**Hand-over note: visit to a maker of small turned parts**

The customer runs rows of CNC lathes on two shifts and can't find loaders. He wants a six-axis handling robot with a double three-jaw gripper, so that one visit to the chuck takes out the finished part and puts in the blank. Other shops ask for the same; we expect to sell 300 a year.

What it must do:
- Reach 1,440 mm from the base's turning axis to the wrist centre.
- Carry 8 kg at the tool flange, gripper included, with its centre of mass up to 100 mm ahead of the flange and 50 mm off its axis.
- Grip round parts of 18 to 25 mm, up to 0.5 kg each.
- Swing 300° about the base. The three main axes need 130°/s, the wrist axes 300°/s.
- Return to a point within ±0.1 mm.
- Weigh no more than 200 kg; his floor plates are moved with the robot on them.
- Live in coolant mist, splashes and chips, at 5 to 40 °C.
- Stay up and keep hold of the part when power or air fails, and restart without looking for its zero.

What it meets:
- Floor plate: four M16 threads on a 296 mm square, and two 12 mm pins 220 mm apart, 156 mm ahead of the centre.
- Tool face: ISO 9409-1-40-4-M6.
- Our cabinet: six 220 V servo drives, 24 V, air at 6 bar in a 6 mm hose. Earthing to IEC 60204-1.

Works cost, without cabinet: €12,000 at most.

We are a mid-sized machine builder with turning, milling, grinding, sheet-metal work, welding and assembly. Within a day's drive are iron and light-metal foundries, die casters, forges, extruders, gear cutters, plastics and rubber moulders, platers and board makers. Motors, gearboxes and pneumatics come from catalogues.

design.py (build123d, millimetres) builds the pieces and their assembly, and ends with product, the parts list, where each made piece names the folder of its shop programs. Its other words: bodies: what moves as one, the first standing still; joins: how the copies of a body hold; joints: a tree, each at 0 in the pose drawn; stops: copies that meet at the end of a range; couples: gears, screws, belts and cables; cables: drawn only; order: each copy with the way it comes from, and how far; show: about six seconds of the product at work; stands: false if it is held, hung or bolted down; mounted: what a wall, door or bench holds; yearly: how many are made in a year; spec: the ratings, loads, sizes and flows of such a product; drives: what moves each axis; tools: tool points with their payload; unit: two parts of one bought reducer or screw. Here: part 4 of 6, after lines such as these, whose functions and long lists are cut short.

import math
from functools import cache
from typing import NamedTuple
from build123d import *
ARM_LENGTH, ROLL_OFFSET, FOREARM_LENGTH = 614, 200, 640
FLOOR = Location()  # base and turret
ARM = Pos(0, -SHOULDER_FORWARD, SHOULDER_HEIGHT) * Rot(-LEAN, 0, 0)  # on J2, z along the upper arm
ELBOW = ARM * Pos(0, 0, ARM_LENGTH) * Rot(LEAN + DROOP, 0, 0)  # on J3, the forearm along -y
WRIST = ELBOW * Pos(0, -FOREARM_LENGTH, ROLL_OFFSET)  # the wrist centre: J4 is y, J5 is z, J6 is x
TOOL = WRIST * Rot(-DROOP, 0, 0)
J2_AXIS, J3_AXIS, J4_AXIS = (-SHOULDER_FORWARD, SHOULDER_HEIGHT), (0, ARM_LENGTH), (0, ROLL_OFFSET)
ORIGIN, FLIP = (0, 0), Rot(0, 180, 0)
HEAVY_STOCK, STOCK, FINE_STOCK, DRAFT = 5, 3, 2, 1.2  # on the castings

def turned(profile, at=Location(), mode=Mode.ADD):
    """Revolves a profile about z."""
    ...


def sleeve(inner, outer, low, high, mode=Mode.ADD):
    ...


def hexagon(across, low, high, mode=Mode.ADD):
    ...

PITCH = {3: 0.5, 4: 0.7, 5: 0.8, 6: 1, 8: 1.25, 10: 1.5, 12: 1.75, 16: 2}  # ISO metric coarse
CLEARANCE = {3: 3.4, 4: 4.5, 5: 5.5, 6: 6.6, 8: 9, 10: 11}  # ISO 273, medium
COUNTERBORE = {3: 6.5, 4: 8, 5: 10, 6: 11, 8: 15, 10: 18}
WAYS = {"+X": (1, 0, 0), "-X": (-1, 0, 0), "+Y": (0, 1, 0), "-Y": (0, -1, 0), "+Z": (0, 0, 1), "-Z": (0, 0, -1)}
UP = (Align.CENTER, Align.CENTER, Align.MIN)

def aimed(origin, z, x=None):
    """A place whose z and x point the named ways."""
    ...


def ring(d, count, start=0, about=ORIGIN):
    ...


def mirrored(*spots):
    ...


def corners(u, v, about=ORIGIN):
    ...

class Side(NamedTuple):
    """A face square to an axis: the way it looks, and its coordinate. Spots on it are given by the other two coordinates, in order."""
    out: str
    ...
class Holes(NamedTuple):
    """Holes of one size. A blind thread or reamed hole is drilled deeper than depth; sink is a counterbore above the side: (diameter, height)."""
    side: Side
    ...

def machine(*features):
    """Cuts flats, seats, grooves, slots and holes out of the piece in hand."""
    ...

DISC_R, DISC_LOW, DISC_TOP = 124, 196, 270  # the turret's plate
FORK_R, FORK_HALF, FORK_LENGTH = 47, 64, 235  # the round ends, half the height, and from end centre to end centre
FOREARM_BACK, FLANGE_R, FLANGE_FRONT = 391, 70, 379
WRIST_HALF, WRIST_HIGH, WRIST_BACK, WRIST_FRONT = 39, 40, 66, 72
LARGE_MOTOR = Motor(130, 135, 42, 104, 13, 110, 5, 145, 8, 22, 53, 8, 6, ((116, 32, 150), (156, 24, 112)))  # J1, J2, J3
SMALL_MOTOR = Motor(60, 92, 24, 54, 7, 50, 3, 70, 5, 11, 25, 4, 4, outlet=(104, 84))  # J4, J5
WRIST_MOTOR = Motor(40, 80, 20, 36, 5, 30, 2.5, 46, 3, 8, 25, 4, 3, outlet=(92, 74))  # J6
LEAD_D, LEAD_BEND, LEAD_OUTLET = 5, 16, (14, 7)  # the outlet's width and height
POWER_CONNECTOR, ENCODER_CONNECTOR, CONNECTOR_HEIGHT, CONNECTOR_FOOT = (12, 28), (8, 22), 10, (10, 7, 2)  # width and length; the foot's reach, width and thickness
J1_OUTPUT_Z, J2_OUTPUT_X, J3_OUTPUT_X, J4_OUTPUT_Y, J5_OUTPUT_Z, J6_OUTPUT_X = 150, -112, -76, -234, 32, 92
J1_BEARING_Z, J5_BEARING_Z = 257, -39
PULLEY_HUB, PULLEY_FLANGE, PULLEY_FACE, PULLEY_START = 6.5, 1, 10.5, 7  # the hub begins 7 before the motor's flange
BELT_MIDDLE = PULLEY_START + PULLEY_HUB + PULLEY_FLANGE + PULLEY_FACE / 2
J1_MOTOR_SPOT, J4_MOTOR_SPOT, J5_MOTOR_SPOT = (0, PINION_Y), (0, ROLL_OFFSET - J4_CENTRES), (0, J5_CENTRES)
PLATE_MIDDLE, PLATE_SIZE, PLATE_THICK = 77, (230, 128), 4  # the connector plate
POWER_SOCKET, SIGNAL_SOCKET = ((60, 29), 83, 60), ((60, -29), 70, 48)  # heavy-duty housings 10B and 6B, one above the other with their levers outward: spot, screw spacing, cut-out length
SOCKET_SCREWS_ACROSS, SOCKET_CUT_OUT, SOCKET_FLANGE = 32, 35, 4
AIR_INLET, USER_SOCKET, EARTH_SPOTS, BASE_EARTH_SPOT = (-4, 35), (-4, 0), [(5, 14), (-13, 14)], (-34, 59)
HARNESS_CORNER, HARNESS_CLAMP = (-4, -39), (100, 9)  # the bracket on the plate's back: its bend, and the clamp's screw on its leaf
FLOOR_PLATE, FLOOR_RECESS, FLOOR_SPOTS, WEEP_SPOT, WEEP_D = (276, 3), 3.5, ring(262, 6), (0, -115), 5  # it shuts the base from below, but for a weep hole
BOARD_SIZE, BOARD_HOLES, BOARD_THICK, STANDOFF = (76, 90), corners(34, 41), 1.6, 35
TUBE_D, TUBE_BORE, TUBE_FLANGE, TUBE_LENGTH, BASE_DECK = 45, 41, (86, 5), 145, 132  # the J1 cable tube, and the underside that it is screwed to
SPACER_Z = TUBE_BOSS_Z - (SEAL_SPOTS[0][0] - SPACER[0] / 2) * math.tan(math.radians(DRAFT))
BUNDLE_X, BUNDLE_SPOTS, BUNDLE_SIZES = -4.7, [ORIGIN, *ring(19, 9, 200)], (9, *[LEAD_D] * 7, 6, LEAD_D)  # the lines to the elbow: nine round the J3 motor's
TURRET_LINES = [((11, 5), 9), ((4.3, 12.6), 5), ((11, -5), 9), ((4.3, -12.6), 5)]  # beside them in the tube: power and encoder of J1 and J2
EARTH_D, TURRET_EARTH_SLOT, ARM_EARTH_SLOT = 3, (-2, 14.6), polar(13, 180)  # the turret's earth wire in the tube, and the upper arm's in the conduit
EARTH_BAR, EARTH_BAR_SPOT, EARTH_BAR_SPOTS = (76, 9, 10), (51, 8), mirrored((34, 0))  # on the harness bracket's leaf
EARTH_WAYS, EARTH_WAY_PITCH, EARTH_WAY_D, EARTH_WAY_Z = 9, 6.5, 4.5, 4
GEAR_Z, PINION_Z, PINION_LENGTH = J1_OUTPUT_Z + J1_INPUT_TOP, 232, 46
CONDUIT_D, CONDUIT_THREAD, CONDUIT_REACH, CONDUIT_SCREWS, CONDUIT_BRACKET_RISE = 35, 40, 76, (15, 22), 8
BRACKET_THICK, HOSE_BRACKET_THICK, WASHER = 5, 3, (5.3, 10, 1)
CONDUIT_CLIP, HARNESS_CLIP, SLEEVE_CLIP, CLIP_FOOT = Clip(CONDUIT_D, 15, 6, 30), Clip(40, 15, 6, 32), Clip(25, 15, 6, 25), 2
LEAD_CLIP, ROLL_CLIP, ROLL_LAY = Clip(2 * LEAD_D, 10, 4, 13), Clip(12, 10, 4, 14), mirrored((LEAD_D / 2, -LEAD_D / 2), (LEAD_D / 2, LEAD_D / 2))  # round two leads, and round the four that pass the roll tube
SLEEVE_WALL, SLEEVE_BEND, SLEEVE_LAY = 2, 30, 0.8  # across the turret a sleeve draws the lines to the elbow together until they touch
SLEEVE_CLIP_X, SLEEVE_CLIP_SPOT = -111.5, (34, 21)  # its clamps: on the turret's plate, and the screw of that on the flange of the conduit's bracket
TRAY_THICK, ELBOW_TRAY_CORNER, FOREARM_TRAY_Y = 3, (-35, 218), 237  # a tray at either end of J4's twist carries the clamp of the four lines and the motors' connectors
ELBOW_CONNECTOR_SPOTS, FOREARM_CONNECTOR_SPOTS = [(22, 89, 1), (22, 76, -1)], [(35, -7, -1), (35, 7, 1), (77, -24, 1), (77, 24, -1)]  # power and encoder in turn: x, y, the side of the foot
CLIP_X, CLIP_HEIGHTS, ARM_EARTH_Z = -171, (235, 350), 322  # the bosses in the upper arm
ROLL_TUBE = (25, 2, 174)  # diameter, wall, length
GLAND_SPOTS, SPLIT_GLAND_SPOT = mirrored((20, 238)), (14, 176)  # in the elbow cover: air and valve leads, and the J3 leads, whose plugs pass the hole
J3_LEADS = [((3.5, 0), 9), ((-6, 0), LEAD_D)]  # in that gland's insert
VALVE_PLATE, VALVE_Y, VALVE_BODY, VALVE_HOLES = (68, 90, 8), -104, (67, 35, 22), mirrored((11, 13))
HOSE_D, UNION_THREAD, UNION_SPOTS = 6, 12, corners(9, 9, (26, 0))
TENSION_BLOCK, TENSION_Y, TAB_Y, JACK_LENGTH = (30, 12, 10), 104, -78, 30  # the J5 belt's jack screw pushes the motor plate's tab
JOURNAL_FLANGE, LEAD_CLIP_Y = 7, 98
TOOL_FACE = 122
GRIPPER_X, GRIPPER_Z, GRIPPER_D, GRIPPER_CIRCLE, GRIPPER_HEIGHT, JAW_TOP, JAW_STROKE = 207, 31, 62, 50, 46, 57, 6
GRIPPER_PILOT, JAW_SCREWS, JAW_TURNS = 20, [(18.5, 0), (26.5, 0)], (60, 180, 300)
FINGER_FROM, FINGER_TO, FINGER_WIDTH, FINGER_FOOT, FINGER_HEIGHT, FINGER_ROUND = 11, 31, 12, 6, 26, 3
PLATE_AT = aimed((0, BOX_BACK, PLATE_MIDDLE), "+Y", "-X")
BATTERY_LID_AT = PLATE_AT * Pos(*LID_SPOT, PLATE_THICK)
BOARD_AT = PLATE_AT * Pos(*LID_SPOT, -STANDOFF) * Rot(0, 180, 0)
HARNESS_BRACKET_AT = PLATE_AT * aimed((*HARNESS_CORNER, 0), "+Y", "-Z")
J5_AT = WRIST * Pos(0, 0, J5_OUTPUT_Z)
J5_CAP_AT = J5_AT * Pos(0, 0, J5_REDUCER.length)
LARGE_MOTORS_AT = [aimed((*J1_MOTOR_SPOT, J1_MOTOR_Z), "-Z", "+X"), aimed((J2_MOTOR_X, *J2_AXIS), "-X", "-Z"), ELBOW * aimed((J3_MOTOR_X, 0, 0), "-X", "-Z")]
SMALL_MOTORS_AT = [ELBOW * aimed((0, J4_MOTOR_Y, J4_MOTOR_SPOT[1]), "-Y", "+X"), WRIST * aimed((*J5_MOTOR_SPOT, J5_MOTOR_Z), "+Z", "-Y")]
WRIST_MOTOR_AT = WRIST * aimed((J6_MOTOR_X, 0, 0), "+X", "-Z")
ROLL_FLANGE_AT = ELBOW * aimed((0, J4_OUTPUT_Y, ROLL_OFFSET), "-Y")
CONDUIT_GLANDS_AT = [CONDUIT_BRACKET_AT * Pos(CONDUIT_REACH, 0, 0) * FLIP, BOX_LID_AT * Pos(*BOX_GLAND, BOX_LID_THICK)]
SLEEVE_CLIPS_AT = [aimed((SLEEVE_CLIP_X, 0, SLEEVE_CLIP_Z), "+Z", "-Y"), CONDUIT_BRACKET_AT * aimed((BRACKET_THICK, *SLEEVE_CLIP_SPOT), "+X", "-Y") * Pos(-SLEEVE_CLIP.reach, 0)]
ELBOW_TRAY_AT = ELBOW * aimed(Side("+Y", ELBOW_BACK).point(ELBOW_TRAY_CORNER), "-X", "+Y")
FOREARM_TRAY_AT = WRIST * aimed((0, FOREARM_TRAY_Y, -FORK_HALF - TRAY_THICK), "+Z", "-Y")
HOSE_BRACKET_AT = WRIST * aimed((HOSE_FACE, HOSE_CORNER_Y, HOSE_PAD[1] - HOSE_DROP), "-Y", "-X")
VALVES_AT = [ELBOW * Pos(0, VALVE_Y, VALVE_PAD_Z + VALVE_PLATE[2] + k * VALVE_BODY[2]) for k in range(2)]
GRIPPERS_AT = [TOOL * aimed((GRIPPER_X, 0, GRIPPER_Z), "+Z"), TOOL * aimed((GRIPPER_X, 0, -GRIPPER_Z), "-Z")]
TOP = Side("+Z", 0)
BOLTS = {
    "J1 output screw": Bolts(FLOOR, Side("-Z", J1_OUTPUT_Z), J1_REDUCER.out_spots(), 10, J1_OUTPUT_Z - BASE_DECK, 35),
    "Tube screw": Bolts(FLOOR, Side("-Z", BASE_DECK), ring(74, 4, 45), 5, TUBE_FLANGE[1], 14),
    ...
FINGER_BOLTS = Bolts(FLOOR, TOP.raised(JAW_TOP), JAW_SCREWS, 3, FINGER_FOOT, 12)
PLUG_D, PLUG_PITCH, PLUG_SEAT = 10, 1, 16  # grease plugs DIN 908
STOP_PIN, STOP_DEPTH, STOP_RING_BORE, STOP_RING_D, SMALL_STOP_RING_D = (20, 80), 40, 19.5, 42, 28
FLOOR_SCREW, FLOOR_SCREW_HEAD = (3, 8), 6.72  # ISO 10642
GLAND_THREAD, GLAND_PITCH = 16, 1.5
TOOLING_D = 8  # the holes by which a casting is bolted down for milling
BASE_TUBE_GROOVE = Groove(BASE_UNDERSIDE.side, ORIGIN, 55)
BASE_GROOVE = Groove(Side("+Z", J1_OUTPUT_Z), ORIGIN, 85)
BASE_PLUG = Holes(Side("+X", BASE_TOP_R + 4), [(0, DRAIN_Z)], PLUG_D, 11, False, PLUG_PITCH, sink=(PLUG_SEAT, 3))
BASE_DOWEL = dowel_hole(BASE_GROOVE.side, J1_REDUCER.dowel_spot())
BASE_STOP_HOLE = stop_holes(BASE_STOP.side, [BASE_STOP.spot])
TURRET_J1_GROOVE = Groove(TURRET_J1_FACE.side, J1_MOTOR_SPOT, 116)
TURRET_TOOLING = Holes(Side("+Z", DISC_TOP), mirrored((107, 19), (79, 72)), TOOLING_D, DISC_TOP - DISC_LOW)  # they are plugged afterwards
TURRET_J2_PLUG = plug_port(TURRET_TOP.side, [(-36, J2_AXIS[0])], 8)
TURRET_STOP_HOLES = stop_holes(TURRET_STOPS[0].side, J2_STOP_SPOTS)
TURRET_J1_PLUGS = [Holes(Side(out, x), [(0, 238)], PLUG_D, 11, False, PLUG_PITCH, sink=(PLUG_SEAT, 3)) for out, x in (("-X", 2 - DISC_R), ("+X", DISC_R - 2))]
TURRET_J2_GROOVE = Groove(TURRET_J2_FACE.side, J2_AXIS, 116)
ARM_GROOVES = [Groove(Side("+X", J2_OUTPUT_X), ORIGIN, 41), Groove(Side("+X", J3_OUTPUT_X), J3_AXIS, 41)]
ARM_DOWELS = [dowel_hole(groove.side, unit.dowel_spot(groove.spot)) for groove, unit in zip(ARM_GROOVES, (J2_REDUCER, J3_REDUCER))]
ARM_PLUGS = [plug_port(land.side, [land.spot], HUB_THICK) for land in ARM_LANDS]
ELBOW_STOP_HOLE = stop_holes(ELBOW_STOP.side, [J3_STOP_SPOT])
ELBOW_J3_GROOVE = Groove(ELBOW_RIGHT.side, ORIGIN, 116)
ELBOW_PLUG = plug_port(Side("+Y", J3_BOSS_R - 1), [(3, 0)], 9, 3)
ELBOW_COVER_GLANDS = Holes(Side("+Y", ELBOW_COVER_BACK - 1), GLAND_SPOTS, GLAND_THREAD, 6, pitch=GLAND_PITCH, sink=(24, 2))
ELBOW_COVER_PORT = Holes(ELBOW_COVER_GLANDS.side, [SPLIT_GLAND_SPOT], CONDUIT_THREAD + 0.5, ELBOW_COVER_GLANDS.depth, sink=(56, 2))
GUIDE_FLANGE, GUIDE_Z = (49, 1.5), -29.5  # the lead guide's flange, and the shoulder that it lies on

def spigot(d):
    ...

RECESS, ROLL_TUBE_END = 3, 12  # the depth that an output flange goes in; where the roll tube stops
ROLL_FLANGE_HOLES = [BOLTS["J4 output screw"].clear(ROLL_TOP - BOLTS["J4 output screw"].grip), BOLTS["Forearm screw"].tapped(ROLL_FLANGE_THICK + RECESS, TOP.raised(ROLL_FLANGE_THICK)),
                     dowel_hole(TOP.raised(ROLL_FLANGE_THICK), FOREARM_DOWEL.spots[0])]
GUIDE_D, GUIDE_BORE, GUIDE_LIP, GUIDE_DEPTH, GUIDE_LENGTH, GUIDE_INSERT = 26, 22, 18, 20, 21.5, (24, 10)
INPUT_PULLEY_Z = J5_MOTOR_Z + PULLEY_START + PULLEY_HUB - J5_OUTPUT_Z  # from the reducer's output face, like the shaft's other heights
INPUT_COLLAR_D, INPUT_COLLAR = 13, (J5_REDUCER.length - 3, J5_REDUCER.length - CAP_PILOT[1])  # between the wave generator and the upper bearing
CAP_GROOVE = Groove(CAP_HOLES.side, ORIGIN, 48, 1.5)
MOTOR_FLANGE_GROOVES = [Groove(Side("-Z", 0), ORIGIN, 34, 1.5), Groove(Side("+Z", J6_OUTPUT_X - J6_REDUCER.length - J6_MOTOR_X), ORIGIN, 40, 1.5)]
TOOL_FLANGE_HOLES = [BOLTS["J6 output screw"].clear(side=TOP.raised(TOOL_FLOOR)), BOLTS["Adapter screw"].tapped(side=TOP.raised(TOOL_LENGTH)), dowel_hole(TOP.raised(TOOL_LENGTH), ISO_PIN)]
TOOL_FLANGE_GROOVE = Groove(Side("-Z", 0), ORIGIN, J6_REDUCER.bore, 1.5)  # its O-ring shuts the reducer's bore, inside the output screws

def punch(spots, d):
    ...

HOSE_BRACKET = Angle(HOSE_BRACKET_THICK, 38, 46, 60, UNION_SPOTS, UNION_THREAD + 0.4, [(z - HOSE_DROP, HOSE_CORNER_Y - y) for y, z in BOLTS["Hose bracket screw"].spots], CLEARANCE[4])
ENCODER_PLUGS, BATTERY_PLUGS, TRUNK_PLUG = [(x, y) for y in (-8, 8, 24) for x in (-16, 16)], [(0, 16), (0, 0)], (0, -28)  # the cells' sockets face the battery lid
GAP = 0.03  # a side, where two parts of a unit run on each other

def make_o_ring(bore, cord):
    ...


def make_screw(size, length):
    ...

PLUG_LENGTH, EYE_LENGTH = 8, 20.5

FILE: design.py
@cache
def make_grease_plug():
    with BuildPart() as plug:
        turned([(0, -PLUG_LENGTH), (PLUG_D / 2, -PLUG_LENGTH, 0.7), (PLUG_D / 2, 0), (7, 0), (7, 3, 0.5), (0, 3)])
        hexagon(5, -2, 3, Mode.SUBTRACT)
    return plug.part


@cache
def make_tooling_plug():
    with BuildPart() as plug:
        turned([(0, -10), (TOOLING_D / 2 + 0.7, -10, 1.5), (TOOLING_D / 2 + 0.7, 0), (6, 0), (6, 1.5, 0.5), (0, 1.5)])
    return plug.part


@cache
def make_eye_bolt():
    with BuildPart() as eye:
        turned([(0, -EYE_LENGTH), (6, -EYE_LENGTH, 1), (6, 0), (15, 0), (15, 4.5), (3.5, 10), (0, 10)])
        with Locations((0, 0, 26)):
            Torus(21, 6, rotation=(0, 90, 0))
    return eye.part


@cache
def make_stop_ring(d):  # stretched over its pin
    length = STOP_PIN[1] - STOP_DEPTH
    with BuildPart() as stop_ring:
        turned([(STOP_RING_BORE / 2, 0), (d / 2, 0, 0.5), (d / 2, length, 0.5), (STOP_RING_BORE / 2, length)])
    return stop_ring.part


@cache
def make_floor_screw():
    size, length = FLOOR_SCREW
    with BuildPart() as screw:
        turned([(0, -length), (size / 2, -length, 0.3), (size / 2, (size - FLOOR_SCREW_HEAD) / 2), (FLOOR_SCREW_HEAD / 2, 0), (0, 0)])
        hexagon(2, -1.1, 0, Mode.SUBTRACT)
    return screw.part


JACK_NUT, CLAMP_NUT = (4, 7, 2), (6, 10, 5.2)  # thread, spanner, height


@cache
def make_nut(size):
    with BuildPart() as nut:
        hexagon(size[1], 0, size[2])
        sleeve(0, size[0] / 2, 0, size[2], Mode.SUBTRACT)
    return nut.part


@cache
def make_jack_screw():  # threaded up to its head, for the motor's whole travel
    size, spanner, _ = JACK_NUT
    with BuildPart() as screw:
        turned([(0, -JACK_LENGTH), (size / 2, -JACK_LENGTH, 0.6 * PITCH[size]), (size / 2, 0), (0, 0)])
        hexagon(spanner, 0, 0.7 * size)
    return screw.part


@cache
def make_washer():
    with BuildPart() as washer:
        sleeve(WASHER[0] / 2, WASHER[1] / 2, 0, WASHER[2])
    return washer.part


@cache
def make_spacer(bore, d, length):
    with BuildPart() as spacer:
        sleeve(bore / 2, d / 2, 0, length)
    return spacer.part


@cache
def make_tube_bush():  # rounds the end of the roll tube for the wrist's cables
    r = ROLL_TUBE[0] / 2 - ROLL_TUBE[1]
    with BuildPart() as bush:
        turned([(r - 1.5, -10), (r, -10, 0.5), (r, 0), (r + 2.5, 0), (r + 2.5, 3, 0.8), (r - 1.5, 3, 2)])
    return bush.part


@cache
def make_clip(c):
    with BuildPart() as clip:
        with BuildSketch(Plane.XZ):
            with Locations((0, c.height)):
                Circle(c.height - 0.2)
            Rectangle(c.reach + c.width / 2, CLIP_FOOT, align=(Align.MIN, Align.MIN))
            with Locations((0, c.height)):
                Circle(c.d / 2, mode=Mode.SUBTRACT)
        extrude(amount=c.width / 2, both=True)
        machine(Holes(TOP.raised(CLIP_FOOT), [(c.reach, 0)], CLEARANCE[c.screw], CLIP_FOOT))
    return clip.part


@cache
def make_lead_connector(size, key):  # plug and socket, coupled, along x; the foot points along +y
    (width, length), (reach, foot_width, foot) = size, CONNECTOR_FOOT
    with BuildPart() as connector:
        with Locations((0, 0, CONNECTOR_HEIGHT / 2)):
            Box(length, width - 2, CONNECTOR_HEIGHT - 2)
            Box(length / 2, width, CONNECTOR_HEIGHT)
        chamfer(connector.edges().filter_by(Axis.X), 0.8)
        with Locations((0, key * width / 4, CONNECTOR_HEIGHT)):  # the rib that keys it
            Box(length / 2, 1.5, 1, align=UP)
        with BuildSketch():
            with Locations((0, reach / 2)):
                SlotCenterToCenter(reach, foot_width, rotation=90)
            punch([(0, reach)], CLEARANCE[3])
        extrude(amount=foot)
    return connector.part


@cache
def make_harness_sleeve():
    points = [point for _, point, _ in sleeve_way()]
    with BuildPart() as wrap:
        with BuildLine():
            FilletPolyline(*points, radius=SLEEVE_BEND)
        with BuildSketch(Plane(points[0], z_dir=points[1] - points[0])):
            Circle(SLEEVE_CLIP.d / 2)
            Circle(SLEEVE_CLIP.d / 2 - SLEEVE_WALL, mode=Mode.SUBTRACT)
        sweep()
    return wrap.part


class Gland(NamedTuple):
    """A fitting that is screwed into a wall: thread, its pitch and length, spanner size, height, bore."""
    thread: float
    pitch: float
    length: float
    across: float
    height: float
    bore: float


CONDUIT_GLAND, CABLE_GLAND = Gland(CONDUIT_THREAD, 1.5, 12, 46, 20, CONDUIT_D + 0.2), Gland(GLAND_THREAD, GLAND_PITCH, 7, 19, 23, 10.4)
SPLIT_GLAND = CONDUIT_GLAND._replace(height=26, bore=28)
UNION, USER_PLUG = Gland(UNION_THREAD, 1, 16, 14, 11, HOSE_D + 0.2), Gland(GLAND_THREAD, GLAND_PITCH, 10, 19, 14, 0)
FITTING, SILENCER = Gland(13.16, 1.337, 7, 16, 16.5, HOSE_D + 0.2), Gland(9.73, 0.907, 6, 12, 5, 0)  # G1/4 and G1/8
COLLAR, COLLAR_SLEEVE, UNION_ENDS = 3.5, (3.9, 3), [Pos(0, 0, UNION.height), Pos(0, 0, -UNION.length) * FLIP]


def collar_seat(at):
    turned([(0, 0), (COLLAR_SLEEVE[0], 0), (COLLAR_SLEEVE[0], -COLLAR_SLEEVE[1]), (0, -COLLAR_SLEEVE[1])], at, Mode.SUBTRACT)


def gland_body(g, neck):
    turned([(g.bore / 2, -g.length), (g.thread / 2, -g.length, 0.6), (g.thread / 2, 0), (neck / 2, 0), (neck / 2, g.height, (neck - g.bore) / 5), (g.bore / 2, g.height)])
    hexagon(g.across, 0, min(g.height - 1, 0.16 * g.across + 2))
    if g.bore:
        sleeve(0, g.bore / 2, -g.length, g.height, Mode.SUBTRACT)


@cache
def make_gland(g):
    with BuildPart() as gland:
        gland_body(g, g.across - 2.5)
        for end in {UNION: UNION_ENDS, FITTING: [Pos(0, 0, g.height)]}.get(g, []):
            collar_seat(end)
    return gland.part


@cache
def make_insert(g):  # a gland's rubber, with a hole for each line
    with BuildPart() as insert:
        with BuildSketch():
            Circle(g.bore / 2)
            for spot, d in J3_LEADS if g is SPLIT_GLAND else [*zip(BUNDLE_SPOTS, BUNDLE_SIZES), (ARM_EARTH_SLOT, EARTH_D)]:
                punch([spot], d)
        extrude(amount=-g.length)
    return insert.part


@cache
def make_guide_insert():
    with BuildPart() as insert:
        with BuildSketch():
            Circle(GUIDE_INSERT[0] / 2)
            punch(ring(LEAD_OUTLET[0] / 2, 2, 90), LEAD_D)
        extrude(amount=GUIDE_INSERT[1])
    return insert.part


COUPLING = Holes(TOP.raised(USER_PLUG.height), [ORIGIN], 12, 9, pitch=1)
VALVE_PLUG_LENGTH = 32


@cache
def make_panel_socket():
    with BuildPart() as socket:
        gland_body(USER_PLUG, USER_PLUG.across - 1)
        machine(COUPLING)
    return socket.part


@cache
def make_valve_plug():  # moulded on the four coils' leads
    with BuildPart() as plug:
        turned([(0, -8), (COUPLING.d / 2, -8, 0.6), (COUPLING.d / 2, 0), (7.5, 0), (7.5, 8), (6, 8), (7, 10), (7, VALVE_PLUG_LENGTH - 8), (5.5, VALVE_PLUG_LENGTH), (0, VALVE_PLUG_LENGTH)])
    return plug.part


@cache
def make_locknut(g):
    with BuildPart() as nut:
        hexagon(g.across, -4 - g.thread // 20, 0)
        sleeve(0, g.thread / 2, -10, 0, Mode.SUBTRACT)
    return nut.part


@cache
def make_collar():  # the release ring of a push-in fitting
    with BuildPart() as collar:
        turned([(HOSE_D / 2 + 0.1, -COLLAR_SLEEVE[1]), (COLLAR_SLEEVE[0], -COLLAR_SLEEVE[1]), (COLLAR_SLEEVE[0], 1), (5.7, 1), (5.7, COLLAR, 0.4), (HOSE_D / 2 + 0.1, COLLAR)])
    return collar.part


TEE_HEIGHT, TEE_HALF = 15, 17
TEE_ENDS = [aimed((side * TEE_HALF, 0, TEE_HEIGHT), out) for side, out in ((-1, "-X"), (1, "+X"))]


@cache
def make_tee():
    with BuildPart() as tee:
        gland_body(FITTING._replace(height=TEE_HEIGHT), 10)
        with Locations((0, 0, TEE_HEIGHT)):
            Cylinder(6, 2 * TEE_HALF, rotation=(0, 90, 0))
            Cylinder(FITTING.bore / 2, 2 * TEE_HALF, rotation=(0, 90, 0), mode=Mode.SUBTRACT)
        sleeve(0, 2.5, 0, TEE_HEIGHT, Mode.SUBTRACT)
        for end in TEE_ENDS:
            collar_seat(end)
    return tee.part


THROTTLE, THROTTLE_LEG = Gland(5, 0.8, 4, 8, 18, 0), (10, 17)  # the leg's height and length
THROTTLE_END = aimed((THROTTLE_LEG[1], 0, THROTTLE_LEG[0]), "+X")


@cache
def make_throttle():
    with BuildPart() as throttle:
        gland_body(THROTTLE, 7)
        sleeve(0, 5.5, 4, 16)
        sleeve(0, 1.5, THROTTLE.height - 3, THROTTLE.height, Mode.SUBTRACT)
        turned([(0, 0), (5.2, 0), (5.2, THROTTLE_LEG[1], 0.5), (FITTING.bore / 2, THROTTLE_LEG[1]), (FITTING.bore / 2, 6), (0, 6)], aimed((0, 0, THROTTLE_LEG[0]), "+X"))
        collar_seat(THROTTLE_END)
    return throttle.part


@cache
def make_throttle_knob():
    with BuildPart() as knob:
        turned([(0, -3), (1.5, -3), (1.5, 0), (4, 0), (4, 2.5), (2, 2.5), (2, 6), (3.8, 6), (3.8, 11, 0.5), (0, 11)], Pos(0, 0, THROTTLE.height))
    return knob.part


VALVE_PORTS = [(Side("-Y", -VALVE_BODY[1] / 2), mirrored((11.25, 11)), FITTING), (Side("+Y", VALVE_BODY[1] / 2), [(0, 11)], FITTING), (Side("+Y", VALVE_BODY[1] / 2), mirrored((19.5, 11)), SILENCER)]
VALVE_THREADS = [Holes(side, spots, g.thread, 10, pitch=g.pitch) for side, spots, g in VALVE_PORTS]
VALVE_END, VALVE_COIL, VALVE_LENGTH, COIL_PLUG = 14, 29, 169, (29, 21, 26)
COIL_X = VALVE_BODY[0] / 2 + VALVE_END + 1 + VALVE_COIL / 2
VALVE_BUTTONS = Holes(Side("-Y", 1 - VALVE_BODY[1] / 2), mirrored(((VALVE_BODY[0] + VALVE_END) / 2, VALVE_BODY[2] / 2)), 7, 3, False)  # the manual overrides


@cache
def make_valve_body():
    with BuildPart() as body:
        Box(*VALVE_BODY, align=UP)
        chamfer(body.edges().filter_by(Axis.X), 1)
        machine(*VALVE_THREADS, Holes(TOP.raised(VALVE_BODY[2]), VALVE_HOLES, 4.3, VALVE_BODY[2]))
    return body.part


@cache
def make_valve_coils():
    with BuildPart() as coils:
        with Locations((VALVE_BODY[0] / 2, 0, VALVE_BODY[2] / 2)):
            Box(VALVE_END, VALVE_BODY[1] - 2, VALVE_BODY[2] - 1, align=(Align.MIN, Align.CENTER, Align.CENTER))
        with Locations((VALVE_BODY[0] / 2 + VALVE_END + 1, 0, VALVE_BODY[2] / 2)):
            Box(VALVE_COIL, VALVE_COIL, VALVE_BODY[2] - 0.4, align=(Align.MIN, Align.CENTER, Align.CENTER))
        chamfer(coils.edges().filter_by(Axis.X), 1.5)
        turned([(0, VALVE_BODY[0] / 2 + 1), (7.5, VALVE_BODY[0] / 2 + 1), (7.5, VALVE_LENGTH / 2, 1), (0, VALVE_LENGTH / 2)], aimed((0, 0, VALVE_BODY[2] / 2), "+X"))
        mirror(about=Plane.YZ)
        machine(VALVE_BUTTONS)
    return coils.part


@cache
def make_valve_button():
    with BuildPart() as button:
        turned([(0, -VALVE_BUTTONS.depth), (VALVE_BUTTONS.d / 2, -VALVE_BUTTONS.depth), (VALVE_BUTTONS.d / 2, 1.5, 0.5), (0, 1.5)])
    return button.part


@cache
def make_coil_plug():
    with BuildPart() as plug:
        Box(*COIL_PLUG, align=UP)
        fillet(plug.edges().filter_by(Axis.Z), 3)
        turned([(0, COIL_PLUG[2]), (5, COIL_PLUG[2]), (3.5, COIL_PLUG[2] + 6), (0, COIL_PLUG[2] + 6)])
    return plug.part


GRIPPER_PORTS = Holes(Side("+X", GRIPPER_D / 2 + 1), mirrored((9, 18)), THROTTLE.thread, 6, pitch=THROTTLE.pitch)
SIDE_PLUG = (5, 4)  # the spare ports at both sides are plugged
GRIPPER_SIDE_PORTS = [Holes(Side(out, 0).raised(GRIPPER_D / 2), [(-6, 27)], SIDE_PLUG[0], SIDE_PLUG[1] + 1, pitch=PITCH[SIDE_PLUG[0]]) for out in ("-Y", "+Y")]
JAW_FOOT, JAW_WIDTH, JAW_FROM, DUST_COVER, DUST_COVER_PEG = (13, 26, 38, 42), 10, 14, (68, 55), 6  # the foot in its T-slot: from, to, bottom, top


def jaw_slots(start, end, width, low, high):
    for turn in JAW_TURNS:
        with Locations(Rot(0, 0, turn) * Pos(start, 0, low)):
            Box(end - start, width, high - low, align=(Align.MIN, Align.CENTER, Align.MIN), mode=Mode.SUBTRACT)


@cache
def make_gripper_body():
    screws = BOLTS["Upper gripper screw"]
    with BuildPart() as body:
        turned([(0, -RECESS + 0.5), (spigot(GRIPPER_PILOT), -RECESS + 0.5, 0.5), (spigot(GRIPPER_PILOT), 0), (GRIPPER_D / 2, 0, 1), (GRIPPER_D / 2, GRIPPER_HEIGHT), (0, GRIPPER_HEIGHT)])
        with Locations((GRIPPER_PORTS.side.level, 0, GRIPPER_PORTS.spots[0][1])):
            Box(10, 32, 16, align=(Align.MAX, Align.CENTER, Align.CENTER))
        machine(GRIPPER_PORTS, *GRIPPER_SIDE_PORTS, screws.clear(GRIPPER_HEIGHT, TOP.raised(screws.grip), ring(GRIPPER_CIRCLE, 3)))
        machine(Holes(TOP.raised(GRIPPER_HEIGHT), ring(GRIPPER_D - 2, 3, 60 + 30) + ring(GRIPPER_D - 2, 3, 60 - 30), 4, GRIPPER_HEIGHT))  # grooves for the position switches
        sleeve(0, DUST_COVER_PEG, GRIPPER_HEIGHT - 5, GRIPPER_HEIGHT, Mode.SUBTRACT)
        jaw_slots(JAW_FOOT[0] - JAW_STROKE / 2, JAW_FOOT[1] + JAW_STROKE / 2, JAW_WIDTH + 4 + 2 * GAP, JAW_FOOT[2] - GAP, JAW_FOOT[3] + GAP)
        jaw_slots(JAW_FOOT[0] - JAW_STROKE / 2, GRIPPER_D, JAW_WIDTH + 2 * GAP, JAW_FOOT[3], GRIPPER_HEIGHT)
    return body.part


@cache
def make_dust_cover():
    with BuildPart() as cover:
        turned([(0, GRIPPER_HEIGHT - 5), (DUST_COVER_PEG, GRIPPER_HEIGHT - 5), (DUST_COVER_PEG, GRIPPER_HEIGHT), (DUST_COVER[0] / 2, GRIPPER_HEIGHT, 0.5), (DUST_COVER[0] / 2, DUST_COVER[1], 1), (0, DUST_COVER[1])])
        machine(Holes(TOP.raised(DUST_COVER[1]), ring(GRIPPER_CIRCLE, 3), COUNTERBORE[4], DUST_COVER[1] - GRIPPER_HEIGHT))
        jaw_slots(JAW_FOOT[0] - JAW_STROKE / 2, GRIPPER_D, JAW_WIDTH + 0.4, GRIPPER_HEIGHT, DUST_COVER[1])
    return cover.part


@cache
def make_jaw():
    with BuildPart() as jaw:
        with Locations((JAW_FOOT[0], 0, JAW_FOOT[2])):
            Box(JAW_FOOT[1] - JAW_FOOT[0], JAW_WIDTH + 4, JAW_FOOT[3] - JAW_FOOT[2], align=(Align.MIN, Align.CENTER, Align.MIN))
        with Locations((JAW_FROM, 0, JAW_FOOT[3])):
            Box(JAW_FOOT[1] - JAW_FROM, JAW_WIDTH, 1, align=(Align.MIN, Align.CENTER, Align.MIN))
        with Locations((JAW_FROM, 0, JAW_FOOT[3] + 1)):
            Box(FINGER_TO - JAW_FROM, JAW_WIDTH, JAW_TOP - JAW_FOOT[3] - 1, align=(Align.MIN, Align.CENTER, Align.MIN))
        machine(FINGER_BOLTS.tapped())
    return jaw.part


SOCKET_WIDTH, SOCKET_HEIGHT, INSERT_DEPTH, LEVER_REACH = 43, 26, 14, 32


@cache
def make_socket_housing(socket):
    _, spacing, length = socket
    with BuildPart() as housing:
        with BuildSketch():
            RectangleRounded(SOCKET_WIDTH, spacing + 10, 4)
            punch(corners(SOCKET_SCREWS_ACROSS / 2, spacing / 2), CLEARANCE[4])
        extrude(amount=SOCKET_FLANGE)
        with BuildSketch():
            RectangleRounded(SOCKET_WIDTH - 2, spacing - 10, 5)
        extrude(amount=SOCKET_HEIGHT)
        with BuildSketch(Plane.XY.offset(SOCKET_HEIGHT - 13)):  # the locking lever, swung open toward +x, and its pins
            with Locations((LEVER_REACH, 0)):
                Rectangle(LEVER_REACH + 5, spacing - 7.2, align=(Align.MAX, Align.CENTER))
            Rectangle(2 * LEVER_REACH - 6, spacing - 9.6, mode=Mode.SUBTRACT)
        extrude(amount=10)
        with Locations((0, 0, SOCKET_HEIGHT - 8)):
            Cylinder(3, spacing - 4, rotation=(90, 0, 0))
        with BuildSketch():
            RectangleRounded(SOCKET_CUT_OUT - 1, length - 1, 2)
        extrude(amount=SOCKET_HEIGHT, mode=Mode.SUBTRACT)
    return housing.part


@cache
def make_socket_insert(socket):
    length = socket[2]
    with BuildPart() as insert:
        with BuildSketch(Plane.XY.offset(-INSERT_DEPTH)):
            RectangleRounded(SOCKET_CUT_OUT - 1, length - 1, 2)
        extrude(amount=INSERT_DEPTH + SOCKET_HEIGHT - 4)
        with BuildSketch(Plane.XY.offset(SOCKET_HEIGHT - 4)):  # the contacts
            with GridLocations(4.6, 7, 6, length // 8):
                Circle(1.3)
        extrude(amount=-8, mode=Mode.SUBTRACT)
    return insert.part


CELL_D, CELL_LENGTH, HOLDER_SIZE, CELL_SPOTS = 14.3, 50.3, (38, 58, 14), mirrored((10.6, 9))  # size AA; each cell's x, and its height in the holder


@cache
def make_cell_holder():
    screws = BOLTS["Holder screw"]
    with BuildPart() as holder:
        Box(*HOLDER_SIZE, align=UP)
        with BuildSketch(Plane.XZ):  # the lips of each trough close over its cell
            with Locations(*CELL_SPOTS):
                Circle(CELL_D / 2)
                Rectangle(CELL_D - 0.8, CELL_D, align=(Align.CENTER, Align.MIN))
        extrude(amount=CELL_LENGTH / 2, both=True, mode=Mode.SUBTRACT)
        machine(screws.clear(HOLDER_SIZE[2], TOP.raised(screws.grip)))
    return holder.part


@cache
def make_cell():
    with BuildPart() as cell:
        turned([(0, 0), (CELL_D / 2, 0, 0.4), (CELL_D / 2, CELL_LENGTH - 1.2, 0.4), (2.6, CELL_LENGTH - 1.2), (2.6, CELL_LENGTH), (0, CELL_LENGTH)])
    return cell.part


STANDOFF_THREADS = [Holes(side, [ORIGIN], 3, 8, pitch=PITCH[3]) for side in (Side("-Z", 0), TOP.raised(STANDOFF))]


@cache
def make_standoff():
    with BuildPart() as standoff:
        hexagon(5.5, 0, STANDOFF)
        machine(*STANDOFF_THREADS)
    return standoff.part


LUG_REACH, PINCH_SCREW = 11, (4, 4)
EARTH_WAY_X = [EARTH_WAY_PITCH * (k - (EARTH_WAYS - 1) / 2) for k in range(EARTH_WAYS)]
PINCH_THREADS = Holes(TOP.raised(EARTH_BAR[2]), [(x, 0) for x in EARTH_WAY_X], PINCH_SCREW[0], PINCH_SCREW[1] + 1, pitch=PITCH[PINCH_SCREW[0]])
EARTH_WAY_HOLES = Holes(Side("-Y", -EARTH_BAR[1] / 2), [(x, EARTH_WAY_Z) for x in EARTH_WAY_X], EARTH_WAY_D, EARTH_BAR[1])


@cache
def make_earth_bar():  # each wire has a way and a pinch screw of its own
    with BuildPart() as bar:
        Box(*EARTH_BAR, align=UP)
        machine(EARTH_WAY_HOLES, PINCH_THREADS, BOLTS["Earth bar screw"].clear(side=TOP.raised(EARTH_BAR[2]), spots=EARTH_BAR_SPOTS))
    return bar.part


@cache
def make_earth_lug():
    with BuildPart() as lug:
        with BuildSketch():
            Circle(4)
            Rectangle(4, LUG_REACH, align=(Align.CENTER, Align.MIN))
            Circle(CLEARANCE[4] / 2, mode=Mode.SUBTRACT)
        extrude(amount=BOLTS["Earth screw"].grip)
    return lug.part


HOSE_SPACING, BUNDLE_R = 6.1, 7.4


@cache
def make_cable_tie():
    with BuildPart() as tie:
        with BuildSketch():
            Circle(BUNDLE_R + 1.2)
            with Locations((0, BUNDLE_R + 2.5)):
                Rectangle(5, 4)
            Circle(BUNDLE_R, mode=Mode.SUBTRACT)
        extrude(amount=2, both=True)
    return tie.part


# ---------------------------------------------------------------- where the copies stand
def mouths(frame, holes):
    return [frame * holes.side.at(spot) for spot in holes.spots]


def clocked(frame, holes, pilot=ORIGIN):
    """The places of diamond pins: x points away from the pilot, so that the lands bear round it."""
    middle = Vector(holes.side.point(pilot))
    return [frame * Location(Plane(mouth, mouth - middle, WAYS[holes.side.out])) for mouth in (Vector(holes.side.point(spot)) for spot in holes.spots)]


def screws(name):
    return [(at, make_screw(BOLTS[name].size, BOLTS[name].length)) for at in BOLTS[name].places()]


LARGE_ROTORS_AT = [LARGE_MOTORS_AT[0] * Rot(0, 0, -90), *LARGE_MOTORS_AT[1:]]
PINION_AT = Pos(*J1_MOTOR_SPOT, PINION_Z) * Rot(0, 0, 90)
J5_INPUT_AT = J5_AT * Rot(0, 0, -90)
PULLEYS_AT, INPUT_PULLEY_AT = [at * Pos(0, 0, PULLEY_START) for at in SMALL_MOTORS_AT], J5_INPUT_AT * Pos(0, 0, INPUT_PULLEY_Z)
INPUT_BEARINGS_AT = [J5_AT, J5_AT * Pos(0, 0, INPUT_COLLAR[1])]
J4_BELT_AT, J5_BELT_AT = SMALL_MOTORS_AT[0] * Pos(0, 0, BELT_MIDDLE) * Rot(0, 0, 90), SMALL_MOTORS_AT[1] * Pos(0, 0, BELT_MIDDLE)
NOSE_AT, TOOL_FLANGE_AT, ADAPTER_AT = WRIST * Side("+X", WRIST_FRONT).at(), TOOL * Side("+X", J6_OUTPUT_X).at(), TOOL * Side("+X", TOOL_FACE).at()
COVERS_AT = [WRIST * Pos(0, FORK_LENGTH / 2, FORK_HALF), WRIST * Pos(0, FORK_LENGTH / 2, -FORK_HALF) * FLIP]
HOLDER_AT = BATTERY_LID_AT * FLIP
DOWELS_AT = [*clocked(FLOOR, BASE_DOWEL), *clocked(ARM, ARM_DOWELS[0]), *clocked(ARM, ARM_DOWELS[1], J3_AXIS), *clocked(ROLL_FLANGE_AT, ROLL_FLANGE_HOLES[-1]), *clocked(TOOL_FLANGE_AT, TOOL_FLANGE_HOLES[-1])]
PLUGS_AT = [at for frame, ports in ((FLOOR, [*TURRET_J1_PLUGS, TURRET_J2_PLUG]), (ARM, ARM_PLUGS), (ELBOW, [ELBOW_PLUG]), (FLOOR, [BASE_PLUG])) for port in ports for at in mouths(frame, port)]
TOOLING_PLUGS_AT = [Pos(x, y, DISC_TOP - abs(x) * math.tan(math.radians(DRAFT))) for x, y in TURRET_TOOLING.spots]

STOPS_AT = mouths(FLOOR, TURRET_STOP_HOLES) + mouths(ELBOW, ELBOW_STOP_HOLE) + mouths(FLOOR, BASE_STOP_HOLE)
WASHERS_AT = [at * Pos(0, 0, -WASHER[2]) for name in ("J4 plate screw", "J5 plate screw") for at in BOLTS[name].places()]
JACK_NUT_AT = WRIST * Side("-Y", TENSION_Y - TENSION_BLOCK[1] / 2).at(BOLTS["Jack screw"].spots[0])
FLOOR_PLATE_AT = Pos(0, 0, FLOOR_RECESS - FLOOR_PLATE[1])
HARNESS_CLAMP_AT = HARNESS_BRACKET_AT * Pos(*HARNESS_CLAMP, BRACKET_THICK) * Rot(0, 0, 90) * Pos(-HARNESS_CLIP.reach, 0)
HARNESS_MIDDLE = (HARNESS_CLAMP_AT * Pos(0, 0, HARNESS_CLIP.height)).position
EARTH_BAR_AT = HARNESS_BRACKET_AT * Pos(*EARTH_BAR_SPOT, BRACKET_THICK)
O_RINGS = {"Base O-ring": [(FLOOR, BASE_GROOVE)], "Tube O-ring": [(FLOOR, BASE_TUBE_GROOVE)], "Arm O-ring": [(ARM, groove) for groove in ARM_GROOVES],
           "Motor O-ring": [(FLOOR, TURRET_J1_GROOVE), (FLOOR, TURRET_J2_GROOVE), (ELBOW, ELBOW_J3_GROOVE)], "Cap O-ring": [(J5_CAP_AT, CAP_GROOVE)],
           "Wrist motor O-ring": [(WRIST_MOTOR_AT, MOTOR_FLANGE_GROOVES[0])], "Flange O-ring": [(WRIST_MOTOR_AT, MOTOR_FLANGE_GROOVES[1])], "Tool O-ring": [(TOOL_FLANGE_AT, TOOL_FLANGE_GROOVE)]}
CLIPS_AT = [ARM * Side("-X", CLIP_X).at((0, z)) for z in CLIP_HEIGHTS]
SOCKETS_AT = [PLATE_AT * Pos(*socket[0], PLATE_THICK) * Rot(0, 0, turn) for socket, turn in ((POWER_SOCKET, 90), (SIGNAL_SOCKET, -90))]
USER_SOCKET_AT = PLATE_AT * Pos(*USER_SOCKET, PLATE_THICK)
LUG_TURNS = {"Earth screw": (180, 180), "Base earth screw": (180,), "Turret earth screw": (180, 90), "Arm earth screw": (0,)}
LUGS_AT = [at * Rot(0, 0, turn) * Pos(0, 0, -BOLTS[name].grip) for name, turns in LUG_TURNS.items() for at, turn in zip(BOLTS[name].places(), turns)]
UNIONS = [(PLATE_AT * Pos(*AIR_INLET, PLATE_THICK), PLATE_THICK), *[(HOSE_BRACKET_AT * Pos(*spot, HOSE_BRACKET.thick), HOSE_BRACKET.thick) for spot in UNION_SPOTS]]  # place, wall
AIR_GLAND_AT, VALVE_SOCKET_AT, SPLIT_GLAND_AT = mouths(ELBOW, ELBOW_COVER_GLANDS) + mouths(ELBOW, ELBOW_COVER_PORT)
FITTINGS_AT = [at for valve in VALVES_AT for at in mouths(valve, VALVE_THREADS[0])] + mouths(VALVES_AT[1], VALVE_THREADS[1])
TEE_AT = mouths(VALVES_AT[0], VALVE_THREADS[1])[0]
COIL_PLUGS_AT = [valve * Side("+Y", VALVE_COIL / 2).at(spot) for valve in VALVES_AT for spot in mirrored((COIL_X, VALVE_BODY[2] / 2))]
SIDE_PLUGS_AT = [at * Pos(0, 0, -1) for gripper in GRIPPERS_AT for port in GRIPPER_SIDE_PORTS for at in mouths(gripper, port)]
LEAD_CLIP_AT = WRIST * Side("-Z", -FORK_HALF).at((0, LEAD_CLIP_Y))
LEAD_Z = -FORK_HALF - LEAD_CLIP.height  # under the bottom cover
ROLL_CLIPS_AT = [BOLTS[name].places()[0] * Rot(0, 0, turn) * Pos(-ROLL_CLIP.reach, 0, -CLIP_FOOT) for name, turn in (("Elbow clip screw", 90), ("Forearm clip screw", 0))]
CONNECTOR_SEATS = [*[(ELBOW_TRAY_AT * Pos(x, y, TRAY_THICK), side) for x, y, side in ELBOW_CONNECTOR_SPOTS],  # power and encoder of J4, J5 and J6, the harness at -x
                   *[(FOREARM_TRAY_AT * Side("-Z", 0).at((x, y)), -side) for x, y, side in FOREARM_CONNECTOR_SPOTS]]
CONNECTORS_AT = [at * Rot(0, 0, 90 - 90 * side) for at, side in CONNECTOR_SEATS]
GUIDE_AT = WRIST * Pos(0, 0, GUIDE_Z)
THROTTLES_AT = [TOOL * aimed((GRIPPER_X + GRIPPER_PORTS.side.level, y, side * (GRIPPER_Z + z)), "+X", "-Z") for side in (1, -1) for y, z in GRIPPER_PORTS.spots]
TIE_SPOT = (136, -15, -98)


def o_rings(name):
    return [(frame * groove.side.raised(-groove.depth / 2).at(groove.spot), make_o_ring(groove.bore, groove.cord)) for frame, groove in O_RINGS[name]]


# ---------------------------------------------------------------- the ways of cables and hoses: corners (body, point), rounded to the bending radius
FRAMES = {"base": FLOOR, "turret": FLOOR, "upper arm": ARM, "elbow": ELBOW, "forearm": WRIST, "wrist": WRIST, "tool": TOOL}


def move_of(frame, move):
    return [round(b - a, 5) for a, b in zip(frame.position, (frame * Pos(*move)).position)]


def on(body, *points, at=None):
    return [(body, ((at or FRAMES[body]) * Pos(*point)).position) for point in points]


def out_of(body, at, start, run):
    """The end of a cable on the z axis of a plug or fitting, and its first corner."""
    return on(body, (0, 0, start), (0, 0, start + run), at=at)


def strand(way, across, u, v):
    """A way beside the given one and bent about the same centres, as a strand of a bundle; u is measured along across where the way begins."""
    runs = [(b[1] - a[1]).normalized() for a, b in zip(way, way[1:])]
    off, beside = across * u + runs[0].cross(across) * v, []
    for (body, point, *radius), before, after in zip(way, runs[:1] + runs, runs + runs[-1:]):
        middle, inward = (before + after).normalized(), after - before * after.dot(before)
        beside.append((body, point + off - before * (off.dot(middle) / before.dot(middle)), *[r - off.dot(inward) / max(inward.length, 0.001) for r in radius]))
        off -= middle * (2 * off.dot(middle))
    return beside


def swept(way, radius):
    """The way with this radius at its corners in place of the usual four diameters."""
    return [(*corner, radius) for corner in way]


def cable(d, finish, way):
    runs = [b[1] - a[1] for a, b in zip(way, way[1:])]
    halves = [math.radians(a.get_angle(b)) / 2 for a, b in zip(runs, runs[1:])]
    legs = [0, *[(*corner, 4 * d)[2] * math.tan(half) for corner, half in zip(way[1:], halves)], 0]
    room = [min(1, (run.length - 0.5) / (a + b + 0.001)) for run, a, b in zip(runs, legs, legs[1:])]
    through = [(*way[0][:2], runs[0])]
    for k, half in enumerate(halves):
        (body, corner, *_), leg, before, after = way[k + 1], legs[k + 1] * min(room[k:k + 2]), runs[k].normalized(), runs[k + 1].normalized()
        if half > 0.02:
            crown = corner + (after - before).normalized() * leg * math.tan(half / 2)
            through += [(body, corner - before * leg, before), *[(body, crown, before + after)] * (half > 0.4), (body, corner + after * leg, after)]
        else:
            through.append((body, corner, after))
    through.append((*way[-1][:2], runs[-1]))
    return {"d": d, "finish": finish, "through": [[body, [round(c, 2) for c in point], [round(c, 3) for c in heading.normalized()]] for body, point, heading in through]}


def plug_end(body, at, motor, k, run):
    """The last corner and the end of a cable at a motor's plug."""
    behind, _, reach = motor.plugs[k]
    return on(body, (reach + run, 0, -behind), (reach, 0, -behind), at=at)


POWER, SIGNAL, EARTH, SUPPLY_HOSE, HOSE = "black rubber", "dark grey plastic", "green plastic", "black plastic", "#e6b4c3 plastic"
HARNESS_TOP, TRUNK_Z, CONDUIT_BEND, HARNESS_BEND, ROLL_BEND, HOSE_BEND = SPACER_Z + 14, 330, 110, 45, 22, 60
POWER_CONTACTS, EARTH_CORES = {1: (-8, 18), 3: (8, 18), 2: (-8, 4), 4: (8, 4), 6: (-8, -10), 5: (8, -10)}, (2.5, 1.5)  # where each axis' cable leaves the power socket; its earth core, for J1 to J3 and for the others
ACROSS = Vector(1, 0, 0)


def lay(way, corner):
    """Where across has turned to at a corner of a bundle's way."""
    return strand(way, ACROSS, 1, 0)[corner][1] - way[corner][1]


def base_way():
    """Down from the cable tube, round the loop that lets J1 twist and the connector plate be drawn out, and through the bush."""
    loop = swept(on("base", (0, 0, 50), (5, -100, 36), (100, -50, 34), (80, 44, 48), (HARNESS_MIDDLE.X, 44, HARNESS_MIDDLE.Z)), HARNESS_BEND)
    return on("base", (0, 0, BASE_DECK)) + loop + on("base", tuple(HARNESS_MIDDLE + (0, 31, 0)))


def bush_place():
    return Location(Plane(HARNESS_MIDDLE + (0, HARNESS_CLIP.width / 2, 0), lay(base_way(), -1), WAYS["+Y"]))


def rising(start, slot):
    """From the connector plate through bush, loop and cable tube to the top of the seal."""
    return start + strand(base_way(), ACROSS, slot[0], -slot[1])[::-1] + on("turret", *[(*slot, z) for z in (J1_BEARING_Z, HARNESS_TOP)])


def from_power(axis):
    return out_of("base", SOCKETS_AT[0] * Pos(*POWER_CONTACTS[axis]), -INSERT_DEPTH, -22)


def from_board(axis):
    return out_of("base", BOARD_AT * Pos(*ENCODER_PLUGS[axis - 1]), BOARD_THICK, 22)


def from_box(x, k):
    """From the conduit's upper gland into the elbow housing, in line with the k-th line of the bundle."""
    point = (ELBOW.inverse() * Pos(strand(trunk_way(), ACROSS, *BUNDLE_SPOTS[k])[-1][1])).position
    return on("elbow", (x, point.Y + 2, point.Z + 2))


def conduit_way():
    """635 from the turret to the lower clip and 530 from the upper clip to the elbow: it follows J2 and J3 through their ranges clear of the arm, at a radius of 100 or more."""
    start, *lower = out_of("turret", CONDUIT_GLANDS_AT[0], -CONDUIT_GLAND.length, 60) + on("turret", (-179, -160, 264), (-176, -200, 430))
    channel = on("upper arm", *[(CLIP_X - CONDUIT_CLIP.height, 0, z) for z in (100, *CLIP_HEIGHTS, CLIP_HEIGHTS[1] + 85)])
    end, knee = out_of("elbow", CONDUIT_GLANDS_AT[1], -CONDUIT_GLAND.length - 12, 144)
    return [start] + swept([*lower, *channel, *on("upper arm", (-218, 61, 530), (-238, -12, 621)), knee], CONDUIT_BEND) + [end]  # the knee is kept to three diameters


def sleeve_way():
    """Down to the clamp on the turret's plate, 30 clear of the upper arm's lug, over the conduit's bracket through the second clamp, and round to the gland."""
    low, high = (at * Pos(0, 0, SLEEVE_CLIP.height) for at in SLEEVE_CLIPS_AT)
    z, behind = low.position.Z, 62
    way = on("turret", (BUNDLE_X - SLEEVE_BEND, 0, TRUNK_Z), (-51, 0, TRUNK_Z), (-89, 0, z), (-150, 0, z), (-150, 52, 322))
    return swept(way + on("turret", (0, 26, 0), (0, SLEEVE_CLIP_SPOT[1] - behind, 0), at=high) + on("turret", (0, 0, -behind), (0, 0, -28), at=CONDUIT_GLANDS_AT[0]), SLEEVE_BEND)


def trunk_way():
    """From the seal through the sleeve and the conduit."""
    return on("turret", (BUNDLE_X, 0, HARNESS_TOP)) + swept(on("turret", (BUNDLE_X, 0, TRUNK_Z)), SLEEVE_BEND) + sleeve_way()[1:] + conduit_way()


def trunk_line(u, v):
    gland = -len(conduit_way())
    return strand(trunk_way(), ACROSS, SLEEVE_LAY * u, SLEEVE_LAY * v)[1:gland] + strand(trunk_way(), ACROSS, u, v)[gland:]


def insert_place(k):
    """Each gland's insert is turned to the lay of the lines, which it takes from the side of the turret."""
    at, corner = CONDUIT_GLANDS_AT[k], (-len(conduit_way()), -1)[k]
    return Location(Plane((at * Pos(0, 0, -CONDUIT_GLAND.length * k)).position, lay(trunk_way(), corner), move_of(at, (0, 0, 1 - 2 * k))))


def through_gland(at, g, spot, run):
    return on("elbow", (*spot, -g.length - run), (*spot, 0), (*spot, g.height + run), at=at)


def base_wiring():
    """The encoders' trunk and the cells' leads."""
    header = on("base", (*TRUNK_PLUG, 44), (*TRUNK_PLUG, BOARD_THICK), at=BOARD_AT)
    cables = [cable(10, SIGNAL, out_of("base", SOCKETS_AT[1], -INSERT_DEPTH, -68) + on("base", (4, 130, 18)) + header)]
    for k, ((x, y), (cell_x, cell_z)) in enumerate(zip(BATTERY_PLUGS, CELL_SPOTS)):  # 150 long, so that the lid comes well clear before they are unplugged
        for side, colour in ((1, "red plastic"), (-1, "black plastic")):
            start, out, pin, z = cell_x + 2 * side, 1.6 * cell_x + 2 * side, x + 1.25 * side, 24 + 3 * k
            lead = on("base", (start, HOLDER_SIZE[1] / 2, cell_z + 4), (start, 40, cell_z + 4), (out, 40, z), (out, 2 * side * (1 - 2 * k) - 26, z), (pin, 2 * side * (1 - 2 * k) - 26, z), (pin, y, z), at=HOLDER_AT)
            cables.append(cable(1.5, colour, lead + on("base", (pin, y, 0), at=BOARD_AT)))
    return cables


def to_lug(k, body, run, rise=0):
    return on(body, (0, LUG_REACH + run, 0.5 + rise), (0, LUG_REACH, 0.5), at=LUGS_AT[k - 1])


def from_bar(way, run):
    return on("base", *[(EARTH_WAY_X[way], y, EARTH_WAY_Z) for y in (0, run)], at=EARTH_BAR_AT)


def earth_wiring():
    """From the bar to the socket's earth terminal, the six motor cables, the plate and the turret; from plate to base; and inside the conduit from turret to upper arm."""
    cables = [cable(EARTH_D, EARTH, from_bar(0, -30) + out_of("base", SOCKETS_AT[0] * Pos(-8, 26), -INSERT_DEPTH, -15)[::-1])]
    for way, (axis, (x, y)) in enumerate(POWER_CONTACTS.items(), 1):  # each core leaves its sheath behind the socket
        z = -INSERT_DEPTH - 8 - x / 4
        cables.append(cable(EARTH_CORES[axis > 3], EARTH, from_bar(way, -46) + on("base", (-26, y - 7, z), (x - 4, y - 7, z), (x, y, -INSERT_DEPTH - 2), at=SOCKETS_AT[0])))
    gland = len(trunk_way()) - len(conduit_way())
    to_slit = trunk_way()[:gland + 5] + on("upper arm", (CLIP_X - CONDUIT_CLIP.height, 0, CLIP_HEIGHTS[0] + 20))
    bonds = [from_bar(7, 23) + on("base", (16, 166, 70), (-12, 184, 92), (-8, 186, 122)) + to_lug(1, "base", 7, 12),
             to_lug(2, "base", 7, 12)[::-1] + on("base", (20, 150, 122), (95, 120, 124), (90, 60, 116), (-30, 112, 118)) + to_lug(3, "base", 7),
             rising(from_bar(8, 22) + on("base", (26, 168, 66)), TURRET_EARTH_SLOT) + on("turret", (*TURRET_EARTH_SLOT, 312), (20, 28, 324), (62.5, 12, 316)) + to_lug(4, "turret", 17),
             to_lug(5, "turret", 20)[::-1] + on("turret", (*ARM_EARTH_SLOT, -CONDUIT_GLAND.length - 8), at=insert_place(0)) + strand(to_slit, ACROSS, *ARM_EARTH_SLOT)[gland + 1:] + to_lug(6, "upper arm", 20, 4)]
    return cables + [cable(EARTH_D, EARTH, way) for way in bonds]


def turret_cables():
    """Power and encoder of J1 and J2."""
    cables = []
    for n, (start, (slot, d)) in enumerate(zip([from_power(1), from_board(1), from_power(2), from_board(2)], TURRET_LINES)):
        axis, k = divmod(n, 2)
        end = plug_end("turret", LARGE_MOTORS_AT[axis], LARGE_MOTOR, k, 40 + 25 * k * axis)
        x, _, z = end[0][1]
        between = [(*slot, z - 30), (x, slot[1], z)] if axis == 0 else [(*slot, 345 + 14 * k), (x, slot[1], 345 + 14 * k), (x, -80, z)]
        cables.append(cable(d, (POWER, SIGNAL)[k], rising(start, slot) + on("turret", *between) + end))
    return cables


def j3_end(k):
    """Across the elbow housing, out of its cover and down to the motor."""
    inside = [from_box(-44, 0) + on("elbow", (-34, -84, 176)), from_box(-59, 4) + on("elbow", (-52, -80, 158), (-24, -56, 176))][k]
    end = plug_end("elbow", LARGE_MOTORS_AT[2], LARGE_MOTOR, k, 40)
    x, y = end[0][1].X, 100 - 12 * k
    return inside + through_gland(SPLIT_GLAND_AT, SPLIT_GLAND, J3_LEADS[k][0], 36 - 10 * k) + on("elbow", (SPLIT_GLAND_SPOT[0], y, 20), (x, y, -60), (x, y, -LARGE_MOTOR.plugs[k][2] - 40)) + end


def to_connector(n, side, run):
    """The last corner and the end of a lead at one of the six connectors: side -1 is the harness', 1 the motor's."""
    half = (POWER_CONNECTOR, ENCODER_CONNECTOR)[n % 2][1] / 2
    return on("forearm" if n > 1 else "elbow", *[(side * x, 0, CONNECTOR_HEIGHT / 2) for x in (run, half)], at=CONNECTOR_SEATS[n][0])


def j4_end(k):
    return from_box(-50 + 4 * k, 1 + 4 * k) + to_connector(k, -1, 48)


def wrist_end(axis, k):
    """Through the clamp in the elbow, in a loop into the roll tube, and through the clamp in the forearm to the connectors: J4's twist is spread over the 500 mm between the clamps."""
    (x, _, z), (_, y, _) = ((frame.inverse() * at * Pos(0, 0, ROLL_CLIP.height)).position for frame, at in zip((ELBOW, WRIST), ROLL_CLIPS_AT))
    twisting = on("forearm", (0, y, 0), (0, FOREARM_BACK + 4, 0)) + on("elbow", (0, -80, ROLL_OFFSET), (0, 2, ROLL_OFFSET), (x, 2, z), (x, -104, z))
    trunk = on("forearm", (0, y, -FORK_HALF - TRAY_THICK - CONNECTOR_HEIGHT / 2)) + swept(twisting, ROLL_BEND) + from_box(-52, 0)
    n = 2 * (axis - 5) + k
    *line, last = strand(trunk, ACROSS, *ROLL_LAY[n])[::-1]
    return line + swept([last, *to_connector(2 + n, -1, (18, 52)[axis - 5])], LEAD_BEND)


def motor_leads():
    """From the connectors to the motors. Those of J4 and J5 have a bight in which their motors slide; those of J6 lie in a loose coil between clamp and lead guide, which spreads the turn of J5 over 350 mm."""
    cables = []
    for n in range(len(CONNECTOR_SEATS)):
        axis, k = divmod(n, 2)
        side = 2 * k - 1
        across, z = side * LEAD_OUTLET[0] / 4, LEAD_Z + side * LEAD_D / 2
        coil = on("forearm", (0, LEAD_CLIP_Y + 12, z), (0, LEAD_CLIP_Y - 12, z), (26, 56, z), (26, -26, z), (-26, -26, z), (-26, 64, z), (9, 64, z))
        body, motor_at, m, first, between, last = [
            ("elbow", SMALL_MOTORS_AT[0], SMALL_MOTOR, 42, on("elbow", (46 + across, 4, J4_MOTOR_SPOT[1] + 2 * across), (42 + across, -95 + 1.5 * across, 185 - across)), 28 - 1.5 * across),
            ("forearm", SMALL_MOTORS_AT[1], SMALL_MOTOR, 70, on("forearm", (across, 132, -4)), 26),
            ("wrist", WRIST_MOTOR_AT, WRIST_MOTOR, 22, coil + swept(on("wrist", (0, across, z)), LEAD_BEND), 30)][axis]
        outlet = out_of(body, motor_at * Pos((m.side + LEAD_OUTLET[1]) / 2, across), -m.outlet[1], last)
        cables.append(cable(LEAD_D, (POWER, SIGNAL)[k], to_connector(n, 1, first)[::-1] + between + swept(outlet[::-1], LEAD_BEND)))
    return cables
